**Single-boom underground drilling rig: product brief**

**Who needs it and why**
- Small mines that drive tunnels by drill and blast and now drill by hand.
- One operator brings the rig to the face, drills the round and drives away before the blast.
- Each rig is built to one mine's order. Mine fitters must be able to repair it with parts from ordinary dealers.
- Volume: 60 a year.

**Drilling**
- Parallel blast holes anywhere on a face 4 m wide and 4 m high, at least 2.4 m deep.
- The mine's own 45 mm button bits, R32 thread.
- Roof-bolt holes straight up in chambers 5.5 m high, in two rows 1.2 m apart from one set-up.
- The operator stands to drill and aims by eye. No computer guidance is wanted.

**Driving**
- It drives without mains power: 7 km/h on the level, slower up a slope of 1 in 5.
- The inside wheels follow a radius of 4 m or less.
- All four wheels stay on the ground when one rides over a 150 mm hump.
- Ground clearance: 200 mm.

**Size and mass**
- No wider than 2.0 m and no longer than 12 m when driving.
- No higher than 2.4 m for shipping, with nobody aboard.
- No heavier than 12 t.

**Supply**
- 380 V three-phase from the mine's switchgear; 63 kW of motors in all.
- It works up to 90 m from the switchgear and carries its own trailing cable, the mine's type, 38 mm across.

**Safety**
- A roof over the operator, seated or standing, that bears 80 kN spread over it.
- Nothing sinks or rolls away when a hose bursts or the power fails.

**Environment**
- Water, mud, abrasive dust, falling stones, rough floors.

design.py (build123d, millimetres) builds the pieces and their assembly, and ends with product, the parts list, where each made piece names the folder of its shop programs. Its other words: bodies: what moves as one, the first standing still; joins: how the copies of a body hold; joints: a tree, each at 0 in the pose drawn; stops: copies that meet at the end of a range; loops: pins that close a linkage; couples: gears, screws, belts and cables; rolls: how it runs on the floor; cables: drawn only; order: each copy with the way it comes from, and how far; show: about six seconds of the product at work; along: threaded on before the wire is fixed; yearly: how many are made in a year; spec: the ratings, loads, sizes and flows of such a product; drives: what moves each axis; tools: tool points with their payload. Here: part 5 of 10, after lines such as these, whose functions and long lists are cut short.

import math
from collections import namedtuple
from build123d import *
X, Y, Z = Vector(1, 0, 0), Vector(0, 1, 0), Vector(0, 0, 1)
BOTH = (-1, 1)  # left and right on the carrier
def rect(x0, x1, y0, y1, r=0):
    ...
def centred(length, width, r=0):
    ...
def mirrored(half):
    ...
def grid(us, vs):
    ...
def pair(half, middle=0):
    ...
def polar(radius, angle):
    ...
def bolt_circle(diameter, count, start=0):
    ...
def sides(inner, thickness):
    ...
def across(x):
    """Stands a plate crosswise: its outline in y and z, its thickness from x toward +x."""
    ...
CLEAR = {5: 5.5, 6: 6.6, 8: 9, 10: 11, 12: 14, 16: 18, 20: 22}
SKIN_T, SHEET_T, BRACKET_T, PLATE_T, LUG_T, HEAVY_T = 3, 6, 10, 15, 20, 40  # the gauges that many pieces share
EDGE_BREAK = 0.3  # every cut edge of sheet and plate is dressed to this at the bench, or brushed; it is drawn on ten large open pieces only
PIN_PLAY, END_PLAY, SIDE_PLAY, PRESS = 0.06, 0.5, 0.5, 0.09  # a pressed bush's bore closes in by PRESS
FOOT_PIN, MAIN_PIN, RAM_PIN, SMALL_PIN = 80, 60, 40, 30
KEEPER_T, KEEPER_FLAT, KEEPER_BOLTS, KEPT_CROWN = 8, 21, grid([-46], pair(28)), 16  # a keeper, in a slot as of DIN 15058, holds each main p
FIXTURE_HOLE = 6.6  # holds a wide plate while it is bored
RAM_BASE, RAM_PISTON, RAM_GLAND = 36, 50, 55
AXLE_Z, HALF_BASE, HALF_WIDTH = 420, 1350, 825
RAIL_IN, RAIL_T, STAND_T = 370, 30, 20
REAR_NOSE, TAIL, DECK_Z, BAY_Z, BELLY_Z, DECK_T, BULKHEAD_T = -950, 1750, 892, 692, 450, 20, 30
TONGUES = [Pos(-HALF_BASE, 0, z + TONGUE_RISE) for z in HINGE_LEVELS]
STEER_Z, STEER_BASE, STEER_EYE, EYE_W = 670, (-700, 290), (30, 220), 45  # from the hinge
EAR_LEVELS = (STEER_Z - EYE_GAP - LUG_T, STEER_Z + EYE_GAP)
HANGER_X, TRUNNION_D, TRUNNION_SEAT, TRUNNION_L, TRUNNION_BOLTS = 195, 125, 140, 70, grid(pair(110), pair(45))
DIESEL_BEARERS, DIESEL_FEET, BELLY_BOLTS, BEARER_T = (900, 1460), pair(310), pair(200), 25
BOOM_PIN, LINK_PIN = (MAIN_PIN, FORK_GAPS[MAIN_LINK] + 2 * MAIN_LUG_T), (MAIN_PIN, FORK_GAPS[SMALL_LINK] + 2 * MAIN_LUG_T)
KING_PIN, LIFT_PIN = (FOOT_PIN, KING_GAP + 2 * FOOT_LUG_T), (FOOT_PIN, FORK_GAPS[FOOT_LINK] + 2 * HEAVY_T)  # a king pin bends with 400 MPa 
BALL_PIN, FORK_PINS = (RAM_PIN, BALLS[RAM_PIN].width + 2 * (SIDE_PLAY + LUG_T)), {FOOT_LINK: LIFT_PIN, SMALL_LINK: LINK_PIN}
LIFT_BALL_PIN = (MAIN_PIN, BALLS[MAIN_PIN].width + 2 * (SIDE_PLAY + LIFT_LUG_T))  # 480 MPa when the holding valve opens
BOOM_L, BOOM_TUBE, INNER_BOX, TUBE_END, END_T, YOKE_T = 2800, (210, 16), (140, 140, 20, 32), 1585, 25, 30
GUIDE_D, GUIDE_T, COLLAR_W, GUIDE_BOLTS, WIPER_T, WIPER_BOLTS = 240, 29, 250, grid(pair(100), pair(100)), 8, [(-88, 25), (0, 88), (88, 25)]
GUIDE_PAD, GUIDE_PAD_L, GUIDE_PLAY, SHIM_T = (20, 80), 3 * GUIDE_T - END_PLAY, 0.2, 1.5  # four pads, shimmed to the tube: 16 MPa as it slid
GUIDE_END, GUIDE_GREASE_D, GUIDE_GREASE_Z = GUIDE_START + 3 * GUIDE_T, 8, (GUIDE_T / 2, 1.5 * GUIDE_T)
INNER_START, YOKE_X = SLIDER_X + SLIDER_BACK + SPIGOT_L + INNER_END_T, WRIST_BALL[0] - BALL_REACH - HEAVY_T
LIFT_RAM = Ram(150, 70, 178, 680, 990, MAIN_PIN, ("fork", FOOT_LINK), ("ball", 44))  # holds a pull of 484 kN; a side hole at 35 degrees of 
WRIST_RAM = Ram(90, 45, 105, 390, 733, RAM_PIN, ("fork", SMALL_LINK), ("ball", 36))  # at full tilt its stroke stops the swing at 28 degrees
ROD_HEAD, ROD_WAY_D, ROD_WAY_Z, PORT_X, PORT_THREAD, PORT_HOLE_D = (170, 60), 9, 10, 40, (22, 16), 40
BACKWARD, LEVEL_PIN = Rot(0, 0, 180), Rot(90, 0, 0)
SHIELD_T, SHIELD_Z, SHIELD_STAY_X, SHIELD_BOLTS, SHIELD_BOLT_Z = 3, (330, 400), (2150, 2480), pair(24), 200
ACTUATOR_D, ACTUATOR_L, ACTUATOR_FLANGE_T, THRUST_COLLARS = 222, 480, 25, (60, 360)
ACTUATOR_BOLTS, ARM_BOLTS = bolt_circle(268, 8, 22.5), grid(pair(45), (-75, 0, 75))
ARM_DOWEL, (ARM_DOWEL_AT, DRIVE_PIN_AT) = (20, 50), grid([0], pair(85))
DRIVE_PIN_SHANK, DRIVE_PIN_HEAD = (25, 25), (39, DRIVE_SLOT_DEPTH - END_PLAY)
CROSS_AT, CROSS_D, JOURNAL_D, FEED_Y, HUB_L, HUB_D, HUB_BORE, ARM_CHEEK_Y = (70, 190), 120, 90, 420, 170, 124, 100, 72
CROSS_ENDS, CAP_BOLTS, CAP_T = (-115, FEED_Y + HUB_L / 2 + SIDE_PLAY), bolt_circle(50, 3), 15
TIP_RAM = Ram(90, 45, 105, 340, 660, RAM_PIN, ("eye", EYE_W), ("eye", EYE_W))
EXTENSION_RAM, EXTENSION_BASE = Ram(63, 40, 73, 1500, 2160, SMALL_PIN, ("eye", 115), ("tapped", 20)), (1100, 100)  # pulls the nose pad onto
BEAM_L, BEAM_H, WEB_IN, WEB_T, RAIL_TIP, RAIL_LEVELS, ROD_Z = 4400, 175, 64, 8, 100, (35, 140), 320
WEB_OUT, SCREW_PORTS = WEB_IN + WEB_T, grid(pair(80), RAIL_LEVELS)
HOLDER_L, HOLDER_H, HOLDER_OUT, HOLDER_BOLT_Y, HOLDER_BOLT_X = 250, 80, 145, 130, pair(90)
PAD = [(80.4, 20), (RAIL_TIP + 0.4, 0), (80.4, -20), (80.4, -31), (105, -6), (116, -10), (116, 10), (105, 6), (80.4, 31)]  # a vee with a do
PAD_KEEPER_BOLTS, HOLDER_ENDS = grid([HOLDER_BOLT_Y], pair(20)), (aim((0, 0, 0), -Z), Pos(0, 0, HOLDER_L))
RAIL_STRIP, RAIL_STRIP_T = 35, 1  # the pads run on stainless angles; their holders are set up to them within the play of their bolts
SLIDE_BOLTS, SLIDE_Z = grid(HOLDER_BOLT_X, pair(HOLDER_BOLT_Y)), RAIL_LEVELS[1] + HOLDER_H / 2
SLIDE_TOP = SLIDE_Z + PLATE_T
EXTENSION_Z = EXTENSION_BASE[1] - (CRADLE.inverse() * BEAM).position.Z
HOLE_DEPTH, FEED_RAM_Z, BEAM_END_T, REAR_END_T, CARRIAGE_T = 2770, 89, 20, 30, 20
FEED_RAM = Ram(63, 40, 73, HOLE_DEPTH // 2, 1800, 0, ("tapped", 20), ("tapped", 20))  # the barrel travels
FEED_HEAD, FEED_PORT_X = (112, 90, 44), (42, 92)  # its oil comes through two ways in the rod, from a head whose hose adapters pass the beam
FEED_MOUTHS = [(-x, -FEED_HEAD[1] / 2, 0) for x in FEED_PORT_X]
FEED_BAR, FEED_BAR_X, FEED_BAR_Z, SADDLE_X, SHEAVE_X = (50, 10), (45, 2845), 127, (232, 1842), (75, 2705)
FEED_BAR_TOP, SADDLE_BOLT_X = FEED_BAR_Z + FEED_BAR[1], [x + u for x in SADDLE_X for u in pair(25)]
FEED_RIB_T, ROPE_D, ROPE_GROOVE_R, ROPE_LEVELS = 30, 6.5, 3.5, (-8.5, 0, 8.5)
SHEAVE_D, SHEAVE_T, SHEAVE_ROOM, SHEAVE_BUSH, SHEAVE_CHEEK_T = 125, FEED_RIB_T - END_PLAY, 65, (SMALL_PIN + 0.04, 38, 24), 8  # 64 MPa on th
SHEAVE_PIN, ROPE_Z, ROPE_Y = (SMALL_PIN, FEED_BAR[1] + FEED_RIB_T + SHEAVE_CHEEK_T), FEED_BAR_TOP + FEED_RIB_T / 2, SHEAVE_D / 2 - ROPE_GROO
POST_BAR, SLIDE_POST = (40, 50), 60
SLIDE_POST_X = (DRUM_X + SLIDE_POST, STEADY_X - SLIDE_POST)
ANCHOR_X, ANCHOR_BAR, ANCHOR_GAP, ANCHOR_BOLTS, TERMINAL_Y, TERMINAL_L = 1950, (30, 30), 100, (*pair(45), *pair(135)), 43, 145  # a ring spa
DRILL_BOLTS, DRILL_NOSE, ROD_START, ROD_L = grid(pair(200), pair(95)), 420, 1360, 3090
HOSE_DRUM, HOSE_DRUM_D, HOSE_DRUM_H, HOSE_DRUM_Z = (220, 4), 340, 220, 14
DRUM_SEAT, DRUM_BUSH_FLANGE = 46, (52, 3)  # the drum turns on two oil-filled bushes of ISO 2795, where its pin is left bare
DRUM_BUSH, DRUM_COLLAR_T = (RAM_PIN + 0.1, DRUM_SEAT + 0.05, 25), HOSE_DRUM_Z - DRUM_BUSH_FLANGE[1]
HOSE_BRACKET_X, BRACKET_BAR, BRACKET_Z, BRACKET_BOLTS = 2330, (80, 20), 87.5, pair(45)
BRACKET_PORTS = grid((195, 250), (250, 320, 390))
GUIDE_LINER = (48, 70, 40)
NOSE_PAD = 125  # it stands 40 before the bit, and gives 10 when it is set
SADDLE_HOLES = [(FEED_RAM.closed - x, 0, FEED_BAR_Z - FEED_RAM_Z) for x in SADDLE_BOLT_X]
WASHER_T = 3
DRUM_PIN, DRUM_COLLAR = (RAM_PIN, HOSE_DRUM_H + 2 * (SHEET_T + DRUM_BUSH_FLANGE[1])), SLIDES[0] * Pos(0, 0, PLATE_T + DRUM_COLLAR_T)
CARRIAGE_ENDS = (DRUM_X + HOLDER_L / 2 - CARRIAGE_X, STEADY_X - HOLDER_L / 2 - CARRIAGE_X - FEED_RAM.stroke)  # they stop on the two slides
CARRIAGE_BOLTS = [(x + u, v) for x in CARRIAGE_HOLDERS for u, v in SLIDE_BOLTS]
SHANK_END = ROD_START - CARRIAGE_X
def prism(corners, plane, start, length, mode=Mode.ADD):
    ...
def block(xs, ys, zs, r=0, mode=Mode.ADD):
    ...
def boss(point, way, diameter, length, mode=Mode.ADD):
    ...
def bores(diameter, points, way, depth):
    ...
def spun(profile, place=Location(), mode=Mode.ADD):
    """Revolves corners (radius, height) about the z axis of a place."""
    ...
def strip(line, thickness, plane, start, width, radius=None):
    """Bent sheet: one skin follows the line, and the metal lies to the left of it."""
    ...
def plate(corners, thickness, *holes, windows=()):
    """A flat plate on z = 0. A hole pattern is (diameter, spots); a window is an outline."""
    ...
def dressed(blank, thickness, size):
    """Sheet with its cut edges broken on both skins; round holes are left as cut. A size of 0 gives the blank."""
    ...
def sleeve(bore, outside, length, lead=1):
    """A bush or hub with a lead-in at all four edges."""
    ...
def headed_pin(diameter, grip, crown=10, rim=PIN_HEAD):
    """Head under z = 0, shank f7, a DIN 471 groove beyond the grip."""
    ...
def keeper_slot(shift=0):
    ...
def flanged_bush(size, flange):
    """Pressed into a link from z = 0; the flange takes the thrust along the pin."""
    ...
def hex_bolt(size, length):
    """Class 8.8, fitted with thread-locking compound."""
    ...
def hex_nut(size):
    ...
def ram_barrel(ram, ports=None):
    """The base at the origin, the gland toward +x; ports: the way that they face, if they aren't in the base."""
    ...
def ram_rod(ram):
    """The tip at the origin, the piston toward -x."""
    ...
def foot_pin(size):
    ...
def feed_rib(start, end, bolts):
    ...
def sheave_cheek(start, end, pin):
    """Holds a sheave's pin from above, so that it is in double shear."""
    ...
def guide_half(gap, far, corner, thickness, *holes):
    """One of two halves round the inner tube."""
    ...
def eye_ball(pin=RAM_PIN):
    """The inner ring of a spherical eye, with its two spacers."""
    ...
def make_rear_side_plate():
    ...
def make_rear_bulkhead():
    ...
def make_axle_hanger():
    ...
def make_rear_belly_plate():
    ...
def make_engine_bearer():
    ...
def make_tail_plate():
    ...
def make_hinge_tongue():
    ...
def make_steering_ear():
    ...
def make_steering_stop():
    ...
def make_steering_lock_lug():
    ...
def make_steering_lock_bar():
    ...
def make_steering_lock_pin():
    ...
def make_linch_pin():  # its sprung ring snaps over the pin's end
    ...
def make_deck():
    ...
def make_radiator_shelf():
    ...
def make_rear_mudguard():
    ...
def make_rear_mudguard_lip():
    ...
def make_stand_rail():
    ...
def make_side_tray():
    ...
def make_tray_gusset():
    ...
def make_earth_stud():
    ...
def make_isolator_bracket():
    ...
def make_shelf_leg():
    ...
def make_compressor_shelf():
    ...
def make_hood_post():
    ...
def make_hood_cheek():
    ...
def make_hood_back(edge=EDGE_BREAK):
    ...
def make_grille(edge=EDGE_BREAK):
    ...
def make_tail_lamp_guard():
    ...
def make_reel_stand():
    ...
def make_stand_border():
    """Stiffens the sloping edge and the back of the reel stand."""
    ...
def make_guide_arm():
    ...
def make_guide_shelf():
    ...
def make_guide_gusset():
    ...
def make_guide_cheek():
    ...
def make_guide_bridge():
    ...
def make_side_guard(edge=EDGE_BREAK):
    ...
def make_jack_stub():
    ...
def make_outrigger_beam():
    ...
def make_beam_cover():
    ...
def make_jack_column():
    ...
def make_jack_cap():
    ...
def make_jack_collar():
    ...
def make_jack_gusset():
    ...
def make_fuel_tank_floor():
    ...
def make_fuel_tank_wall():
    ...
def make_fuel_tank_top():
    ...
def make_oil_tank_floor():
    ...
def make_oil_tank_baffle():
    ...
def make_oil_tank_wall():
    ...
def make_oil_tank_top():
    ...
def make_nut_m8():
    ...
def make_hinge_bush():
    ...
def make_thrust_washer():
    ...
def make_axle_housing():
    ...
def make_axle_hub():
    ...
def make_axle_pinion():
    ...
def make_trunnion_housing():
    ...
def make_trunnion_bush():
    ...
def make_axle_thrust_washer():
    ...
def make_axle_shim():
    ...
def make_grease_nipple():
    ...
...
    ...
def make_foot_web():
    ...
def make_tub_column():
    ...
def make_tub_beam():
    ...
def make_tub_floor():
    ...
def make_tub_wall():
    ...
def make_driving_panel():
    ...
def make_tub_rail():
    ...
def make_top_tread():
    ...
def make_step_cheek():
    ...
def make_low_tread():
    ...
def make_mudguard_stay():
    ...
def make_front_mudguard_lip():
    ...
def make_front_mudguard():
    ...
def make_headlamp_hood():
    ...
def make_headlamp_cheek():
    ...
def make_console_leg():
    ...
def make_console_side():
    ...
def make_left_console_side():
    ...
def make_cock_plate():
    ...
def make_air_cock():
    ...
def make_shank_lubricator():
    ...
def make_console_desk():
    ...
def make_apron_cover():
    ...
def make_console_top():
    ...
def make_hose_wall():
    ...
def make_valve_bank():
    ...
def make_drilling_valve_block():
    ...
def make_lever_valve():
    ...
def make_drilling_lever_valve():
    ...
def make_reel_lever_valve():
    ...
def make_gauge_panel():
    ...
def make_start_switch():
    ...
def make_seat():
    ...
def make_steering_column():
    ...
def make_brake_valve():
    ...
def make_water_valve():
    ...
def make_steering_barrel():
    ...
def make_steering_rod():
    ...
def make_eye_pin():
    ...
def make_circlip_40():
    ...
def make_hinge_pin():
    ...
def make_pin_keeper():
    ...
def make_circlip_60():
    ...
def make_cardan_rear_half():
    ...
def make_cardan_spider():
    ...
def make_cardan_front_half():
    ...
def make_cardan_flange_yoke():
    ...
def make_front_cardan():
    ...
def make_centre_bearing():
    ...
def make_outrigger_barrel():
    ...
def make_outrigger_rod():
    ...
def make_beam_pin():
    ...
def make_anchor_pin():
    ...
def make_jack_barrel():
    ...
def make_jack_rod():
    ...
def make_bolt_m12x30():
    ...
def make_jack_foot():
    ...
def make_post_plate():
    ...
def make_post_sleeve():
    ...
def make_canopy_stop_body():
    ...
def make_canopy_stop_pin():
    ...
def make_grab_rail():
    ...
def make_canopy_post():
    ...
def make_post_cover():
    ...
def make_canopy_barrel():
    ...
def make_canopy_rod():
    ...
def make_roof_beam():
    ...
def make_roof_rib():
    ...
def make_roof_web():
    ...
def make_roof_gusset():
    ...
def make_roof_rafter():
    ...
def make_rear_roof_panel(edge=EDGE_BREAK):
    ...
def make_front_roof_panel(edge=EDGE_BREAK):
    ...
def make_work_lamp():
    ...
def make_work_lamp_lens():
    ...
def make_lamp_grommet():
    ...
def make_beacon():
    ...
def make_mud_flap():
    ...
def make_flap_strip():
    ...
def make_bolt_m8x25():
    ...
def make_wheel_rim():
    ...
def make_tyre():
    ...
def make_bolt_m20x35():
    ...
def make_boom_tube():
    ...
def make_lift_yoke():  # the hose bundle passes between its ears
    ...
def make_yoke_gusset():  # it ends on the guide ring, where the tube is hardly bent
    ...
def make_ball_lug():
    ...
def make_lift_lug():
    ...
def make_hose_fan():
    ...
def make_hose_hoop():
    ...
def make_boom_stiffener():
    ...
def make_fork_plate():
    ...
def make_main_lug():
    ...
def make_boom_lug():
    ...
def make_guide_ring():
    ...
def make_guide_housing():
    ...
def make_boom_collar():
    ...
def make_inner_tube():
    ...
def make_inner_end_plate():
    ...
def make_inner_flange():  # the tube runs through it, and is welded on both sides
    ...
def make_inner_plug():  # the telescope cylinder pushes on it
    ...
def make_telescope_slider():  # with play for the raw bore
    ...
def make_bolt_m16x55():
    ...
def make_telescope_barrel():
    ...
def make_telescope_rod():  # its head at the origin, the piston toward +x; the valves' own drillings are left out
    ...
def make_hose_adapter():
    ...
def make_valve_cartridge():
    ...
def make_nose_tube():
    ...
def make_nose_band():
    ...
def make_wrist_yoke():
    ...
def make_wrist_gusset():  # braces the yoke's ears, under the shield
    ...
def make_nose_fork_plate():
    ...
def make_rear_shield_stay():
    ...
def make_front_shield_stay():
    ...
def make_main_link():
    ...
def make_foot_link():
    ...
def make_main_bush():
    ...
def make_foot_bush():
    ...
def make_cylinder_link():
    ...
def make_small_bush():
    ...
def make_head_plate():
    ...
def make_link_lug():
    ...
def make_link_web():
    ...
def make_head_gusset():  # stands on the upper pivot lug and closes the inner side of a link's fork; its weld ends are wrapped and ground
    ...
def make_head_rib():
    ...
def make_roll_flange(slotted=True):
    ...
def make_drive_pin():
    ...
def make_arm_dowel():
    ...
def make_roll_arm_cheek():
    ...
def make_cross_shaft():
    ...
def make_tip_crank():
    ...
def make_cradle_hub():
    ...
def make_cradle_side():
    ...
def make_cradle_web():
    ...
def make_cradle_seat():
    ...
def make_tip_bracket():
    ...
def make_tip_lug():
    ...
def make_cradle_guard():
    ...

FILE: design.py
def make_cradle_bush():
    with BuildPart() as piece:
        sleeve(JOURNAL_D + PRESS, HUB_BORE + PRESS, 60)
    return piece.part


def make_holding_valve():
    with BuildPart() as piece:
        block(pair(65), (-20, 20), (0, 6), 5)
        block(pair(38), (-20, 130), (0, 60), 6)
        boss((-70, 90, 30), X, 34, 140)
        bores(CLEAR[8], grid(pair(50), [0]), Z, 6)
    return piece.part


def make_accumulator():
    with BuildPart() as piece:
        block(pair(15), (-54, 0), (0, 6), 5)
        spun([(0, 0), (25, 0), (25, 35), (48, 45), (48, 120, 30), (0, 120)], Pos(0, 20))
        bores(CLEAR[8], [(0, -42)], Z, 6)
    return piece.part


def make_extension_barrel():
    with BuildPart() as piece:
        ram_barrel(EXTENSION_RAM)
    return piece.part


def make_extension_rod():
    return ram_rod(EXTENSION_RAM)


def make_pad_holder():
    with BuildPart() as piece:
        prism(rect(84, HOLDER_OUT, *pair(HOLDER_H / 2), 3), Plane.XY, 0, HOLDER_L)
        prism(PAD, Plane.XY, 0, HOLDER_L, Mode.SUBTRACT)
        prism(PAD[:3], Plane.XY, 0, HOLDER_L, Mode.SUBTRACT)
        bores(12, [(HOLDER_BOLT_Y, HOLDER_H / 2, HOLDER_L / 2 + u) for u in HOLDER_BOLT_X], -Y, 28)
        for z, way in ((0, Z), (HOLDER_L, -Z)):
            bores(6, [(*p, z) for p in PAD_KEEPER_BOLTS], way, 17)
    return piece.part


def make_slide_pad():
    with BuildPart() as piece:
        prism(PAD, Plane.XY, 0, HOLDER_L)
    return piece.part


def make_pad_keeper():
    back = HOLDER_OUT - 3
    return plate([(86, 32, 2), (86, 17), (RAIL_TIP + 3, 0), (86, -17), (86, -32, 2), (back, -32, 4), (back, 32, 4)], SKIN_T, (CLEAR[6], PAD_KEEPER_BOLTS))


def make_bolt_m6x16():
    return hex_bolt(6, 16)


def make_feed_bar():
    with BuildPart() as piece:
        block(pair(FEED_BAR[0] / 2), pair(FEED_BAR[1] / 2), FEED_BAR_X)
        bores(CLEAR[16], [(0, FEED_BAR[1] / 2, x) for x in SADDLE_BOLT_X], -Y, FEED_BAR[1])
        bores(SMALL_PIN + 0.25, [(0, FEED_BAR[1] / 2, x) for x in SHEAVE_X], -Y, FEED_BAR[1])
    return piece.part


def make_rear_feed_rib():
    return feed_rib(SHEAVE_X[0] + SHEAVE_ROOM, SLIDE_POST_X[0] - POST_BAR[0] / 2, SADDLE_BOLT_X[:2])


def make_front_feed_rib():
    return feed_rib(SADDLE_X[1] - 65, SHEAVE_X[1] - SHEAVE_ROOM, SADDLE_BOLT_X[2:])


def make_slide_post():
    with BuildPart() as piece:
        block(pair(POST_BAR[0] / 2), pair(POST_BAR[1] / 2), (FEED_BAR_TOP, SLIDE_Z))
        bores(16, [(0, 0, SLIDE_Z)], -Z, SLIDE_Z)
    return piece.part


def make_rear_sheave_cheek():
    return sheave_cheek(FEED_BAR_X[0], SHEAVE_X[0] + SHEAVE_ROOM + 45, SHEAVE_X[0])


def make_front_sheave_cheek():
    return sheave_cheek(SHEAVE_X[1] - SHEAVE_ROOM - 70, SLIDE_POST_X[1] - POST_BAR[0] / 2, SHEAVE_X[1])


def sheave_blank():
    with BuildPart() as blank:
        sleeve(SHEAVE_BUSH[1], SHEAVE_D, SHEAVE_T)
    return blank.part


def make_rope_sheave():
    with BuildPart() as piece:
        add(sheave_blank())
        with BuildSketch(Plane.XZ):
            for z in ROPE_LEVELS:
                SlotCenterPoint((SHEAVE_D / 2 + ROPE_D, SHEAVE_T / 2 + z), (ROPE_Y - ROPE_D / 2 + ROPE_GROOVE_R, SHEAVE_T / 2 + z), 2 * ROPE_GROOVE_R)
        revolve(axis=Axis.Z, mode=Mode.SUBTRACT)
    return piece.part


def make_sheave_bush():
    with BuildPart() as piece:
        sleeve(*SHEAVE_BUSH, 0.6)
    return piece.part


def make_sheave_pin():
    return headed_pin(*SHEAVE_PIN, 4)


def make_feed_barrel():
    with BuildPart() as piece:
        for x in SADDLE_X:  # mounting blocks at base and gland
            block(pair(45, FEED_RAM.closed - x), pair(FEED_BAR[0] / 2), (0, FEED_BAR_Z - FEED_RAM_Z))
            boss((FEED_RAM.closed - x - 45, 0, 0), X, FEED_RAM.tube - 1, 90)
        ram_barrel(FEED_RAM._replace(base=("tapped", 8)))
        bores(FEED_RAM.rod + 0.2, [(RAM_BASE, 0, 0)], X, FEED_RAM.closed)
        bores(16, SADDLE_HOLES, -Z, 17)
    return piece.part


def make_feed_rod():
    (length, width, height), piston = FEED_HEAD, FEED_RAM.closed - RAM_BASE - RAM_PISTON
    with BuildPart() as rod:
        add(ram_rod(FEED_RAM))
        block((-length, 0), pair(width / 2), pair(height / 2))
        bores(FEED_RAM.tip[1], [(0, 0, 0)], -X, RAM_BASE - 4)
        bores(PORT_THREAD[0], FEED_MOUTHS, Y, PORT_THREAD[1] + 2)
        for mouth, y, end in zip(FEED_MOUTHS, pair(-ROD_WAY_Z), (piston - 8, piston + RAM_PISTON)):
            bores(ROD_WAY_D + 1, [mouth], Y, width / 2 + y + ROD_WAY_D / 2 + 1)
            bores(ROD_WAY_D, [(mouth[0], y, 0)], -X, end + mouth[0])
        bores(ROD_WAY_D - 1, [(14 - piston, ROD_WAY_Z, 0)], Y, FEED_RAM.rod)
    return rod.part


def make_washer_m16():
    return plate(30, WASHER_T, (17, [(0, 0)]))


def make_bolt_m16x50():
    return hex_bolt(16, 50)


def make_rope_terminal():
    with BuildPart() as piece:
        block(pair(9), pair(15), (-TERMINAL_L, -65), 6)  # the sleeve, swaged on all three ropes at once
        boss((0, 0, -65), Z, 16, 95)  # its two nuts tension them
    return piece.part


def make_nut_m16():
    return hex_nut(16)


def make_anchor_plate():
    return plate(mirrored([(170, 60), (170, 130), (ANCHOR_GAP + ANCHOR_BAR[0], 130), (ANCHOR_GAP + ANCHOR_BAR[0], 2 * ROPE_Z - SLIDE_Z)]), END_T,
        (12, grid(ANCHOR_BOLTS, [BRACKET_Z])))


def make_slide_plate():
    return plate(centred(HOLDER_L, 2 * HOLDER_OUT, 10), PLATE_T, (CLEAR[12], SLIDE_BOLTS), (CLEAR[16], [(SLIDE_POST, 0)]), (RAM_PIN + 0.3, [(0, 0)]))


def make_drum_pin():  # its collar is welded onto the slide plate and carries the drum
    return headed_pin(*DRUM_PIN, DRUM_COLLAR_T)


def make_middle_rod_guide():
    return plate(mirrored([(90, SLIDE_TOP - ROD_Z), (60, 65, 50)]), BEAM_END_T, (GUIDE_LINER[1], [(0, 0)]))


def make_hose_drum_core():
    with BuildPart() as piece:
        boss((0, 0, 0), Z, HOSE_DRUM[0], HOSE_DRUM_H)
        bores(HOSE_DRUM[0] - 2 * HOSE_DRUM[1], [(0, 0)], Z, HOSE_DRUM_H)
    return piece.part


def make_hose_drum_flange():
    return plate(HOSE_DRUM_D, SHEET_T, (DRUM_SEAT, [(0, 0)]), (30, bolt_circle(140, 3)), (FIXTURE_HOLE, grid([0], pair(50))))


def make_carriage_plate(edge=EDGE_BREAK):
    blank = plate([(x, y, *r) for y, x, *r in mirrored([(40, CARRIAGE_ENDS[0], 10), (HOLDER_OUT, -350, 10), (HOLDER_OUT, 350, 10), (45, 400, 40), (30, CARRIAGE_ENDS[1], 10)])],
        CARRIAGE_T, (CLEAR[12], CARRIAGE_BOLTS), (16, DRILL_BOLTS))
    return dressed(blank, CARRIAGE_T, edge)


def make_rope_anchor():
    with BuildPart() as piece:
        block(pair(ANCHOR_BAR[0] / 2), pair(ANCHOR_BAR[1] / 2), (-17, SLIDE_Z - ROPE_Z))
        bores(17, [(-ANCHOR_BAR[0] / 2, 0, 0)], X, ANCHOR_BAR[0])
    return piece.part


def make_bracket_bar():
    with BuildPart() as piece:
        block(pair(BRACKET_BAR[0] / 2), pair(BRACKET_BAR[1] / 2), pair(70))
        bores(CLEAR[8], [(BRACKET_BAR[0] / 2, 0, u) for u in BRACKET_BOLTS], -X, BRACKET_BAR[0])
    return piece.part


def make_hose_bracket():
    return plate(rect(WEB_OUT + BRACKET_BAR[0], 285, 55, 430, 12), PLATE_T, (36, BRACKET_PORTS))

def make_feed_beam():
    with BuildPart() as piece:
        tip = RAIL_TIP - RAIL_STRIP_T * math.sqrt(2)
        flank = tip - WEB_OUT
        vees = [corner for z in RAIL_LEVELS for corner in ((WEB_OUT, z - flank, 3), (tip, z, 3), (WEB_OUT, z + flank, 3))]
        prism(mirrored([(WEB_OUT, 0, 2), *vees, (WEB_OUT, BEAM_H, 2), (WEB_IN, BEAM_H, 2), (WEB_IN, 50, 4)]), Plane.XY, 0, BEAM_L)
        prism(rect(-WEB_IN, WEB_IN, WEB_T, 50 - WEB_T, 4), Plane.XY, 0, BEAM_L, Mode.SUBTRACT)
        bores(10.2, SCREW_PORTS, Z, BEAM_L)
        for z, way in ((0, Z), (BEAM_L, -Z)):
            bores(12, [(*p, z) for p in SCREW_PORTS], way, 25)
        bores(CLEAR[8], [(WEB_OUT, BRACKET_Z, HOSE_BRACKET_X + u) for u in BRACKET_BOLTS], -X, WEB_T)
        bores(13, [(-WEB_OUT, BRACKET_Z, ANCHOR_X + u) for u in ANCHOR_BOLTS], X, WEB_T)
        bores(PORT_HOLE_D, [(WEB_OUT, FEED_RAM_Z, x) for x in FEED_PORT_X], -X, WEB_T)
    return piece.part


def make_rail_strip():
    u, v = polar(RAIL_STRIP, 135)
    with BuildPart() as piece:
        strip([(RAIL_TIP + u, -v), (RAIL_TIP, 0), (RAIL_TIP + u, v)], RAIL_STRIP_T, Plane.XY, END_PLAY, BEAM_L - 2 * END_PLAY, 2)
    return piece.part


def make_bolt_m8x100():
    return hex_bolt(8, 100)


def make_rear_end_plate():
    return plate([*mirrored([(HOLDER_OUT, 0, 8), (60, 0), (35, EXTENSION_Z - 30, 20)]), (-HOLDER_OUT, 50), (-120, BRACKET_Z), (-HOLDER_OUT, 125),
        *mirrored([(-HOLDER_OUT, SLIDE_TOP, 8)])], REAR_END_T, (CLEAR[12], SCREW_PORTS), (CLEAR[20], grid([0], (EXTENSION_Z, FEED_RAM_Z))))


def make_bolt_m12x50():
    return hex_bolt(12, 50)


def make_bolt_m20x55():
    return hex_bolt(20, 55)


def make_bolt_m20x70():
    return hex_bolt(20, 70)


def make_bolt_m12x40():
    return hex_bolt(12, 40)


def make_drum_bush():
    return flanged_bush(DRUM_BUSH, DRUM_BUSH_FLANGE)


def make_rock_drill():
    with BuildPart() as piece:
        base = SLIDE_Z + CARRIAGE_T - ROD_Z
        block(pair(240), pair(115), (base, base + 25), 12)
        block(pair(230), pair(60), (base, 0))
        prism(centred(150, 170, 35), Plane.YZ, -330, 560)  # back head, cylinder and damper
        prism(rect(-80, 80, -88, 105, 45), Plane.YZ, 230, 100)  # gear housing
        spun([(0, 330), (65, 330), (50, DRILL_NOSE), (0, DRILL_NOSE)], across(0))  # flushing head
        boss((50, 0, 105), X, 90, 180)  # rotation motor
        boss((-90, -110, 0), Y, 96, 220)  # accumulators
        for y, z in grid(pair(68), pair(62)):
            boss((-345, y, z), X, 22, 580)  # side bolts
        with Locations(Pos(-190, 0, 104) * LEVEL_PIN):
            Torus(24, 7)  # lifting eye
        bores(38.2, [(DRILL_NOSE, 0, 0)], -X, 200.2)
        bores(CLEAR[16], [(*p, base) for p in DRILL_BOLTS], Z, 25)
    return piece.part


def make_shank_adapter():
    with BuildPart() as piece:
        boss((0, 0, 0), -Z, 38, SHANK_END - DRILL_NOSE + 200)  # R38
    return piece.part


def make_front_rod_guide():
    return plate(mirrored([(105, 5, 10), (105, 170, 10), (55, 200, 10), (125, 290, 70), (75, 420, 70)]), BEAM_END_T, (CLEAR[12], SCREW_PORTS), (GUIDE_LINER[1], [(0, ROD_Z)]),
        (16, [(0, 100)]))


def make_nose_pad():
    with BuildPart() as piece:
        spun([(0, -20), (8, -20), (8, 0), (NOSE_PAD / 2, 0), (NOSE_PAD / 2 - 5, NOSE_PAD, 15), (0, NOSE_PAD)])
    return piece.part


def make_guide_liner():
    with BuildPart() as piece:
        bore, seat = GUIDE_LINER[0] / 2, GUIDE_LINER[1] / 2 - 0.1
        spun([(bore, -8), (seat + 3, -8), (seat + 3, 0), (seat, 0), (seat, BEAM_END_T), (seat + 3, BEAM_END_T), (seat + 3, BEAM_END_T + 8), (bore, BEAM_END_T + 8)])
    return piece.part


def make_coupling_sleeve():
    with BuildPart() as piece:
        sleeve(38, 55, 140, 2)
    return piece.part


def make_drill_rod():
    with BuildPart() as piece:
        boss((0, 0, 0), Z, 38, 90)
        prism(bolt_circle(40, 6), Plane.XY, 90, ROD_L - 170)
        boss((0, 0, ROD_L), -Z, 32, 80)
        bores(9, [(0, 0)], Z, ROD_L)
    return piece.part


def make_drill_bit():
    with BuildPart() as piece:
        spun([(16, -60), (20.5, -60), (20.5, 25), (22.5, 45), (15, 54), (0, 54), (0, 0), (16, 0)])
        with Locations(*((*p, 50) for p in bolt_circle(30, 5))):
            Sphere(5.5)
    return piece.part


def make_telescope_guide():
    with BuildPart() as piece:
        prism(centred(*GUIDE_PAD), Plane.XY, 0, GUIDE_PAD_L)
        bores(GUIDE_GREASE_D, [(GUIDE_PAD[0] / 2, 0, z) for z in GUIDE_GREASE_Z], -X, GUIDE_PAD[0])
    return piece.part


def make_guide_shim():
    return plate(rect(*pair(GUIDE_PAD[1] / 2), 0, GUIDE_PAD_L, 2), SHIM_T, (GUIDE_GREASE_D, grid([0], GUIDE_GREASE_Z)))  # its gauge is picked at assembly, and again for wear


def make_guide_retainer():
    return guide_half(2, COLLAR_W / 2, 25, LUG_T, (16, GUIDE_BOLTS[1::2]), (8, WIPER_BOLTS))


def make_guide_wiper():
    return guide_half(0, 102, 60, WIPER_T, (CLEAR[8], WIPER_BOLTS))


def make_boom_pin():
    with BuildPart() as piece:
        add(headed_pin(*BOOM_PIN, KEPT_CROWN))
        keeper_slot()
    return piece.part


def make_king_pin():
    return foot_pin(KING_PIN)


def make_lift_pin():
    return foot_pin(LIFT_PIN)


def make_link_pin():
    return headed_pin(*LINK_PIN)


def make_wrist_barrel():
    with BuildPart() as piece:
        ram_barrel(WRIST_RAM, Z)
    return piece.part


def make_wrist_rod():
    return ram_rod(WRIST_RAM)


def make_wrist_ball():
    with BuildPart() as piece:
        eye_ball()
    return piece.part


def make_ball_pin():
    return headed_pin(*BALL_PIN)


def make_lift_ball_pin():
    return headed_pin(*LIFT_BALL_PIN)


def make_roll_actuator_shaft():
    with BuildPart() as piece:
        boss((0, 0, 0), Z, 306, ACTUATOR_FLANGE_T)
        boss((0, 0, 0), Z, 130, ACTUATOR_L - 50)
        for z in THRUST_COLLARS:
            boss((0, 0, z), Z, 170, 40)
        bores(CLEAR[20], ACTUATOR_BOLTS, Z, ACTUATOR_FLANGE_T)
    return piece.part


def make_roll_actuator_housing():
    with BuildPart() as piece:
        boss((0, 0, ACTUATOR_L), -Z, ACTUATOR_D, ACTUATOR_L - ACTUATOR_FLANGE_T - SIDE_PLAY)
        block((-135, -80), pair(40), (190, 310), 6)  # counterbalance valve
        bores(130.2, [(0, 0)], Z, ACTUATOR_L - 49.8)
        bores(170.2, [(0, 0, z - 0.1) for z in THRUST_COLLARS], Z, 40.2)
        bores(20, [(*p, ACTUATOR_L) for p in ARM_BOLTS], -Z, 32)
        bores(ARM_DOWEL[0] + 0.04, [(*ARM_DOWEL_AT, ACTUATOR_L)], -Z, ARM_DOWEL[1] - END_T + 2)
        bores(DRIVE_PIN_SHANK[0], [(*DRIVE_PIN_AT, ACTUATOR_L)], -Z, DRIVE_PIN_SHANK[1] + 2)
    return piece.part


def make_shaft_cap():
    return plate(HUB_D, CAP_T, (CLEAR[12], CAP_BOLTS))


def make_tip_barrel():
    with BuildPart() as piece:
        ram_barrel(TIP_RAM, Z)
    return piece.part


def make_tip_rod():
    return ram_rod(TIP_RAM)


def make_lift_barrel():
    with BuildPart() as piece:
        ram_barrel(LIFT_RAM, -Z)
    return piece.part


def make_lift_rod():
    return ram_rod(LIFT_RAM)


def make_lift_ball():
    with BuildPart() as piece:
        eye_ball(MAIN_PIN)
    return piece.part


def make_rear_shield():
    with BuildPart() as piece:
        strip([(YOKE_X, 135), (YOKE_X, SHIELD_Z[0]), (2330, SHIELD_Z[0])], SHIELD_T, Plane.XZ, -250, 500, 105)
        bores(CLEAR[12], [(SHIELD_STAY_X[0], y, SHIELD_Z[0]) for y in SHIELD_BOLTS], Z, SHIELD_T)
        bores(CLEAR[12], [(YOKE_X, y, SHIELD_BOLT_Z) for y in SHIELD_BOLTS], -X, SHIELD_T)
    return piece.part


def make_front_shield():
    with BuildPart() as piece:
        strip([(2300, SHIELD_Z[1]), (BOOM_L + 40, SHIELD_Z[1]), (BOOM_L + 105, SHIELD_Z[1] - 15)], SHIELD_T, Plane.XZ, -190, 380, 395)
        bores(CLEAR[12], [(SHIELD_STAY_X[1], y, SHIELD_Z[1]) for y in SHIELD_BOLTS], Z, SHIELD_T)
    return piece.part


def make_nut_m12():
    return hex_nut(12)


if __name__ == "__main__":
    rear_bulkhead = make_rear_bulkhead()
    rear_side_plate = make_rear_side_plate()
    axle_hanger = make_axle_hanger()
    rear_belly_plate = make_rear_belly_plate()
    engine_bearer = make_engine_bearer()
    tail_plate = make_tail_plate()
    hinge_tongue = make_hinge_tongue()
    steering_ear = make_steering_ear()
    steering_stop = make_steering_stop()
    steering_lock_lug = make_steering_lock_lug()
    steering_lock_bar = make_steering_lock_bar()
    steering_lock_pin = make_steering_lock_pin()
    linch_pin = make_linch_pin()
    deck = make_deck()
    radiator_shelf = make_radiator_shelf()
    rear_mudguard = make_rear_mudguard()
    rear_mudguard_lip = make_rear_mudguard_lip()
    stand_rail = make_stand_rail()
    side_tray = make_side_tray()
    tray_gusset = make_tray_gusset()
    earth_stud = make_earth_stud()
    isolator_bracket = make_isolator_bracket()
    shelf_leg = make_shelf_leg()
    compressor_shelf = make_compressor_shelf()
    hood_post = make_hood_post()
    hood_cheek = make_hood_cheek()
    hood_back = make_hood_back()
    grille = make_grille()
    tail_lamp_guard = make_tail_lamp_guard()
    reel_stand = make_reel_stand()
    stand_border = make_stand_border()
    guide_arm = make_guide_arm()
    guide_shelf = make_guide_shelf()
    guide_gusset = make_guide_gusset()
    guide_cheek = make_guide_cheek()
    guide_bridge = make_guide_bridge()
    side_guard = make_side_guard()
    jack_stub = make_jack_stub()
    outrigger_beam = make_outrigger_beam()
    beam_cover = make_beam_cover()
    jack_column = make_jack_column()
    jack_cap = make_jack_cap()
    jack_collar = make_jack_collar()
    jack_gusset = make_jack_gusset()
    fuel_tank_floor = make_fuel_tank_floor()
    fuel_tank_wall = make_fuel_tank_wall()
    fuel_tank_top = make_fuel_tank_top()
    oil_tank_floor = make_oil_tank_floor()
    oil_tank_baffle = make_oil_tank_baffle()
    oil_tank_wall = make_oil_tank_wall()
    oil_tank_top = make_oil_tank_top()
    nut_m8 = make_nut_m8()
    hinge_bush = make_hinge_bush()
    thrust_washer = make_thrust_washer()
    axle_housing = make_axle_housing()
    axle_hub = make_axle_hub()
    axle_pinion = make_axle_pinion()
    trunnion_housing = make_trunnion_housing()
    trunnion_bush = make_trunnion_bush()
    axle_thrust_washer = make_axle_thrust_washer()
    axle_shim = make_axle_shim()
    grease_nipple = make_grease_nipple()
    bolt_m20x50 = make_bolt_m20x50()
    drop_box = make_drop_box()
    drop_box_shaft = make_drop_box_shaft()
    rear_cardan = make_rear_cardan()
    bolt_m10x25 = make_bolt_m10x25()
    diesel_engine = make_diesel_engine()
    bolt_m16x35 = make_bolt_m16x35()
    belly_guard = make_belly_guard()
    bolt_m16x45 = make_bolt_m16x45()
    radiator = make_radiator()
    bolt_m12x25 = make_bolt_m12x25()
    exhaust_cleaner = make_exhaust_cleaner()
    tailpipe = make_tailpipe()
    main_motor = make_main_motor()
    pump_stack = make_pump_stack()
    oil_cooler = make_oil_cooler()
    water_pump = make_water_pump()
    battery = make_battery()
    main_fuse = make_main_fuse()
    battery_cover = make_battery_cover()
    battery_bolt = make_battery_bolt()
    nut_m10 = make_nut_m10()
    battery_isolator = make_battery_isolator()
    panel_nut = make_panel_nut()
    bolt_m10x20 = make_bolt_m10x20()
    filler_cap = make_filler_cap()
    bolt_m8x16 = make_bolt_m8x16()
    return_filter = make_return_filter()
    suction_valve = make_suction_valve()
    drain_plug = make_drain_plug()
    tank_cover = make_tank_cover()
    fuel_sender = make_fuel_sender()
    compressor = make_compressor()
    compressor_cowl = make_compressor_cowl()
    reel_bearing_housing = make_reel_bearing_housing()
    reel_bearing_outer_ring = make_reel_bearing_outer_ring()
    reel_bearing_inner_ring = make_reel_bearing_inner_ring()
    reel_shaft = make_reel_shaft()
    reel_flange = make_reel_flange()
    reel_drum = make_reel_drum()
    reel_disc = make_reel_disc()
    reel_gusset = make_reel_gusset()
    reel_spoke = make_reel_spoke()
    reel_ring = make_reel_ring()
    bolt_m16x40 = make_bolt_m16x40()
    circlip_80 = make_circlip_80()
    reel_motor = make_reel_motor()
    reel_motor_shaft = make_reel_motor_shaft()
    bolt_m12x35 = make_bolt_m12x35()
    reel_key = make_reel_key()
    motor_key = make_motor_key()
    reel_sprocket = make_reel_sprocket()
    motor_sprocket = make_motor_sprocket()
    set_screw = make_set_screw()
    reel_chain = make_reel_chain()
    chain_tensioner = make_chain_tensioner()
    slip_ring_stator = make_slip_ring_stator()
    slip_ring_rotor = make_slip_ring_rotor()
    bolt_m10x35 = make_bolt_m10x35()
    trailing_cable = make_trailing_cable()
    lead_clamp = make_lead_clamp()
    hub_ring = make_hub_ring()
    drum_grommet = make_drum_grommet()
    guide_roller = make_guide_roller()
    roller_pin = make_roller_pin()
    circlip_30 = make_circlip_30()
    hood_side = make_hood_side()
    hood_top = make_hood_top()
    air_scoop = make_air_scoop()
    tail_lamp = make_tail_lamp()
    stop_button = make_stop_button()
    cabinet_floor = make_cabinet_floor()
    cabinet_body = make_cabinet_body()
    gear_plate_bar = make_gear_plate_bar()
    gear_plate = make_gear_plate()
    cabinet_front = make_cabinet_front()
    cabinet_rim = make_cabinet_rim()
    door_hinge_pin_half = make_door_hinge_pin_half()
    left_door = make_left_door()
    door_lap = make_door_lap()
    right_door = make_right_door()
    door_hinge_socket_half = make_door_hinge_socket_half()
    panel_meter = make_panel_meter()
    bolt_m5x10 = make_bolt_m5x10()
    pilot_lamp = make_pilot_lamp()
    selector_switch = make_selector_switch()
    lock_barrel = make_lock_barrel()
    lock_handle = make_lock_handle()
    main_breaker = make_main_breaker()
    mains_handle = make_mains_handle()
    contactor = make_contactor()
    protection_relay = make_protection_relay()
    motor_starter = make_motor_starter()
    transformer = make_transformer()
    charger = make_charger()
    terminal_rail = make_terminal_rail()
    cable_gland = make_cable_gland()
    gland_nut = make_gland_nut()
    door_seal = make_door_seal()
    lock_tongue = make_lock_tongue()
    bolt_m6x10 = make_bolt_m6x10()
    rain_lid = make_rain_lid()
    front_bulkhead = make_front_bulkhead()
    front_side_plate = make_front_side_plate()
    hinge_lug = make_hinge_lug()
    steering_lug = make_steering_lug()
    front_belly_plate = make_front_belly_plate()
    axle_seat = make_axle_seat()
    boom_support_plate = make_boom_support_plate()
    nose_plate = make_nose_plate()
    nose_deck = make_nose_deck()
    front_cross_member = make_front_cross_member()
    nose_bulkhead = make_nose_bulkhead()
    nose_web = make_nose_web()
    boom_shelf = make_boom_shelf()
    outrigger_housing = make_outrigger_housing()
    housing_collar = make_housing_collar()
    wear_strip = make_wear_strip()
    floor_piece = make_floor()
    support_rib = make_support_rib()
    support_stiffener = make_support_stiffener()
    pivot_lug = make_pivot_lug()
    anchor_lug = make_anchor_lug()
    swing_lug = make_swing_lug()
    pivot_web = make_pivot_web()
    foot_web = make_foot_web()
    tub_column = make_tub_column()
    tub_beam = make_tub_beam()
    tub_floor = make_tub_floor()
    tub_wall = make_tub_wall()
    driving_panel = make_driving_panel()
    tub_rail = make_tub_rail()
    top_tread = make_top_tread()
    step_cheek = make_step_cheek()
    low_tread = make_low_tread()
    mudguard_stay = make_mudguard_stay()
    front_mudguard_lip = make_front_mudguard_lip()
    front_mudguard = make_front_mudguard()
    headlamp_hood = make_headlamp_hood()
    headlamp_cheek = make_headlamp_cheek()
    console_leg = make_console_leg()
    console_side = make_console_side()
    left_console_side = make_left_console_side()
    cock_plate = make_cock_plate()
    air_cock = make_air_cock()
    shank_lubricator = make_shank_lubricator()
    console_desk = make_console_desk()
    apron_cover = make_apron_cover()
    console_top = make_console_top()
    hose_wall = make_hose_wall()
    valve_bank = make_valve_bank()
    drilling_valve_block = make_drilling_valve_block()
    lever_valve = make_lever_valve()
    drilling_lever_valve = make_drilling_lever_valve()
    reel_lever_valve = make_reel_lever_valve()
    gauge_panel = make_gauge_panel()
    start_switch = make_start_switch()
    seat = make_seat()
    steering_column = make_steering_column()
    brake_valve = make_brake_valve()
    water_valve = make_water_valve()
    steering_barrel = make_steering_barrel()
    steering_rod = make_steering_rod()
    eye_pin = make_eye_pin()
    circlip_40 = make_circlip_40()
    hinge_pin = make_hinge_pin()
    pin_keeper = make_pin_keeper()
    circlip_60 = make_circlip_60()
    cardan_rear_half = make_cardan_rear_half()
    cardan_spider = make_cardan_spider()
    cardan_front_half = make_cardan_front_half()
    cardan_flange_yoke = make_cardan_flange_yoke()
    front_cardan = make_front_cardan()
    centre_bearing = make_centre_bearing()
    outrigger_barrel = make_outrigger_barrel()
    outrigger_rod = make_outrigger_rod()
    beam_pin = make_beam_pin()
    anchor_pin = make_anchor_pin()
    jack_barrel = make_jack_barrel()
    jack_rod = make_jack_rod()
    bolt_m12x30 = make_bolt_m12x30()
    jack_foot = make_jack_foot()
    post_plate = make_post_plate()
    post_sleeve = make_post_sleeve()
    canopy_stop_body = make_canopy_stop_body()
    canopy_stop_pin = make_canopy_stop_pin()
    grab_rail = make_grab_rail()
    canopy_post = make_canopy_post()
    post_cover = make_post_cover()
    canopy_barrel = make_canopy_barrel()
    canopy_rod = make_canopy_rod()
    roof_beam = make_roof_beam()
    roof_rib = make_roof_rib()
    roof_web = make_roof_web()
    roof_gusset = make_roof_gusset()
    roof_rafter = make_roof_rafter()
    rear_roof_panel = make_rear_roof_panel()
    front_roof_panel = make_front_roof_panel()
    work_lamp = make_work_lamp()
    work_lamp_lens = make_work_lamp_lens()
    lamp_grommet = make_lamp_grommet()
    beacon = make_beacon()
    mud_flap = make_mud_flap()
    flap_strip = make_flap_strip()
    bolt_m8x25 = make_bolt_m8x25()
    wheel_rim = make_wheel_rim()
    tyre = make_tyre()
    bolt_m20x35 = make_bolt_m20x35()
    boom_tube = make_boom_tube()
    lift_yoke = make_lift_yoke()
    yoke_gusset = make_yoke_gusset()
    ball_lug = make_ball_lug()
    lift_lug = make_lift_lug()
    hose_fan = make_hose_fan()
    hose_hoop = make_hose_hoop()
    boom_stiffener = make_boom_stiffener()
    fork_plate = make_fork_plate()
    main_lug = make_main_lug()
    boom_lug = make_boom_lug()
    guide_ring = make_guide_ring()
    guide_housing = make_guide_housing()
    boom_collar = make_boom_collar()
    inner_tube = make_inner_tube()
    inner_end_plate = make_inner_end_plate()
    inner_flange = make_inner_flange()
    inner_plug = make_inner_plug()
    telescope_slider = make_telescope_slider()
    bolt_m16x55 = make_bolt_m16x55()
    telescope_barrel = make_telescope_barrel()
    telescope_rod = make_telescope_rod()
    hose_adapter = make_hose_adapter()
    valve_cartridge = make_valve_cartridge()
    nose_tube = make_nose_tube()
    nose_band = make_nose_band()
    wrist_yoke = make_wrist_yoke()
    wrist_gusset = make_wrist_gusset()
    nose_fork_plate = make_nose_fork_plate()
    rear_shield_stay = make_rear_shield_stay()
    front_shield_stay = make_front_shield_stay()
    main_link = make_main_link()
    foot_link = make_foot_link()
    main_bush = make_main_bush()
    foot_bush = make_foot_bush()
    cylinder_link = make_cylinder_link()
    small_bush = make_small_bush()
    head_plate = make_head_plate()
    link_lug = make_link_lug()
    link_web = make_link_web()
    head_gusset = make_head_gusset()
    head_rib = make_head_rib()
    roll_flange = make_roll_flange()
    arm_dowel = make_arm_dowel()
    drive_pin = make_drive_pin()
    roll_arm_cheek = make_roll_arm_cheek()
    cross_shaft = make_cross_shaft()
    tip_crank = make_tip_crank()
    cradle_hub = make_cradle_hub()
    cradle_side = make_cradle_side()
    cradle_web = make_cradle_web()
    cradle_seat = make_cradle_seat()
    tip_bracket = make_tip_bracket()
    tip_lug = make_tip_lug()
    cradle_guard = make_cradle_guard()
    cradle_bush = make_cradle_bush()
    holding_valve = make_holding_valve()
    accumulator = make_accumulator()

    extension_barrel = make_extension_barrel()
    extension_rod = make_extension_rod()
    pad_holder = make_pad_holder()
    slide_pad = make_slide_pad()
    pad_keeper = make_pad_keeper()
    bolt_m6x16 = make_bolt_m6x16()
    feed_bar = make_feed_bar()
    rear_feed_rib = make_rear_feed_rib()
    front_feed_rib = make_front_feed_rib()
    slide_post = make_slide_post()
    rear_sheave_cheek = make_rear_sheave_cheek()
    front_sheave_cheek = make_front_sheave_cheek()
    rope_sheave = make_rope_sheave()
    sheave_bush = make_sheave_bush()
    sheave_pin = make_sheave_pin()
    feed_barrel = make_feed_barrel()
    feed_rod = make_feed_rod()
    washer_m16 = make_washer_m16()
    bolt_m16x50 = make_bolt_m16x50()
    rope_terminal = make_rope_terminal()
    nut_m16 = make_nut_m16()
    anchor_plate = make_anchor_plate()
    slide_plate = make_slide_plate()
    drum_pin = make_drum_pin()
    middle_rod_guide = make_middle_rod_guide()
    hose_drum_core = make_hose_drum_core()
    hose_drum_flange = make_hose_drum_flange()
    carriage_plate = make_carriage_plate()
    rope_anchor = make_rope_anchor()
    bracket_bar = make_bracket_bar()
    hose_bracket = make_hose_bracket()
    feed_beam = make_feed_beam()
    rail_strip = make_rail_strip()
    bolt_m8x100 = make_bolt_m8x100()
    rear_end_plate = make_rear_end_plate()
    bolt_m12x50 = make_bolt_m12x50()
    bolt_m20x55 = make_bolt_m20x55()
    bolt_m20x70 = make_bolt_m20x70()
    bolt_m12x40 = make_bolt_m12x40()
    drum_bush = make_drum_bush()
    rock_drill = make_rock_drill()
    shank_adapter = make_shank_adapter()
    front_rod_guide = make_front_rod_guide()
    nose_pad = make_nose_pad()
    guide_liner = make_guide_liner()
    coupling_sleeve = make_coupling_sleeve()
    drill_rod = make_drill_rod()
    drill_bit = make_drill_bit()
    telescope_guide = make_telescope_guide()
    guide_shim = make_guide_shim()
    guide_retainer = make_guide_retainer()
    guide_wiper = make_guide_wiper()
    boom_pin = make_boom_pin()
    king_pin = make_king_pin()
    lift_pin = make_lift_pin()
    link_pin = make_link_pin()
    wrist_barrel = make_wrist_barrel()
    wrist_rod = make_wrist_rod()
    wrist_ball = make_wrist_ball()
    ball_pin = make_ball_pin()
    lift_ball_pin = make_lift_ball_pin()
    roll_actuator_shaft = make_roll_actuator_shaft()
    roll_actuator_housing = make_roll_actuator_housing()
    shaft_cap = make_shaft_cap()
    tip_barrel = make_tip_barrel()
    tip_rod = make_tip_rod()
    lift_barrel = make_lift_barrel()
    lift_rod = make_lift_rod()
    lift_ball = make_lift_ball()
    rear_shield = make_rear_shield()
    front_shield = make_front_shield()
    nut_m12 = make_nut_m12()
    assembly = Compound(children=[
        across(REAR_NOSE) * rear_bulkhead,  # Rear bulkhead-1
        *[p * rear_side_plate for p in sides(RAIL_IN, RAIL_T)],  # Rear side plate
        *[across(x) * Pos(0, AXLE_Z) * axle_hanger for x in (-HANGER_X - BULKHEAD_T, HANGER_X)],  # Axle hanger
        Pos(0, 0, 565) * rear_belly_plate,  # Rear belly plate-1
        *[Pos(x, 0, BELLY_Z) * engine_bearer for x in DIESEL_BEARERS],  # Engine bearer
        across(TAIL) * tail_plate,  # Tail plate-1
        *[p * BACKWARD * hinge_tongue for p in TONGUES],  # Hinge tongue
        *[Pos(STEER_EYE[0] - HALF_BASE, s * STEER_EYE[1], z + LUG_T / 2) * BACKWARD * Rot(90 - 90 * s, 0, 0) * Pos(0, 0, -LUG_T / 2) * steering_ear
            for s, z in grid(BOTH, EAR_LEVELS)],  # Steering ear
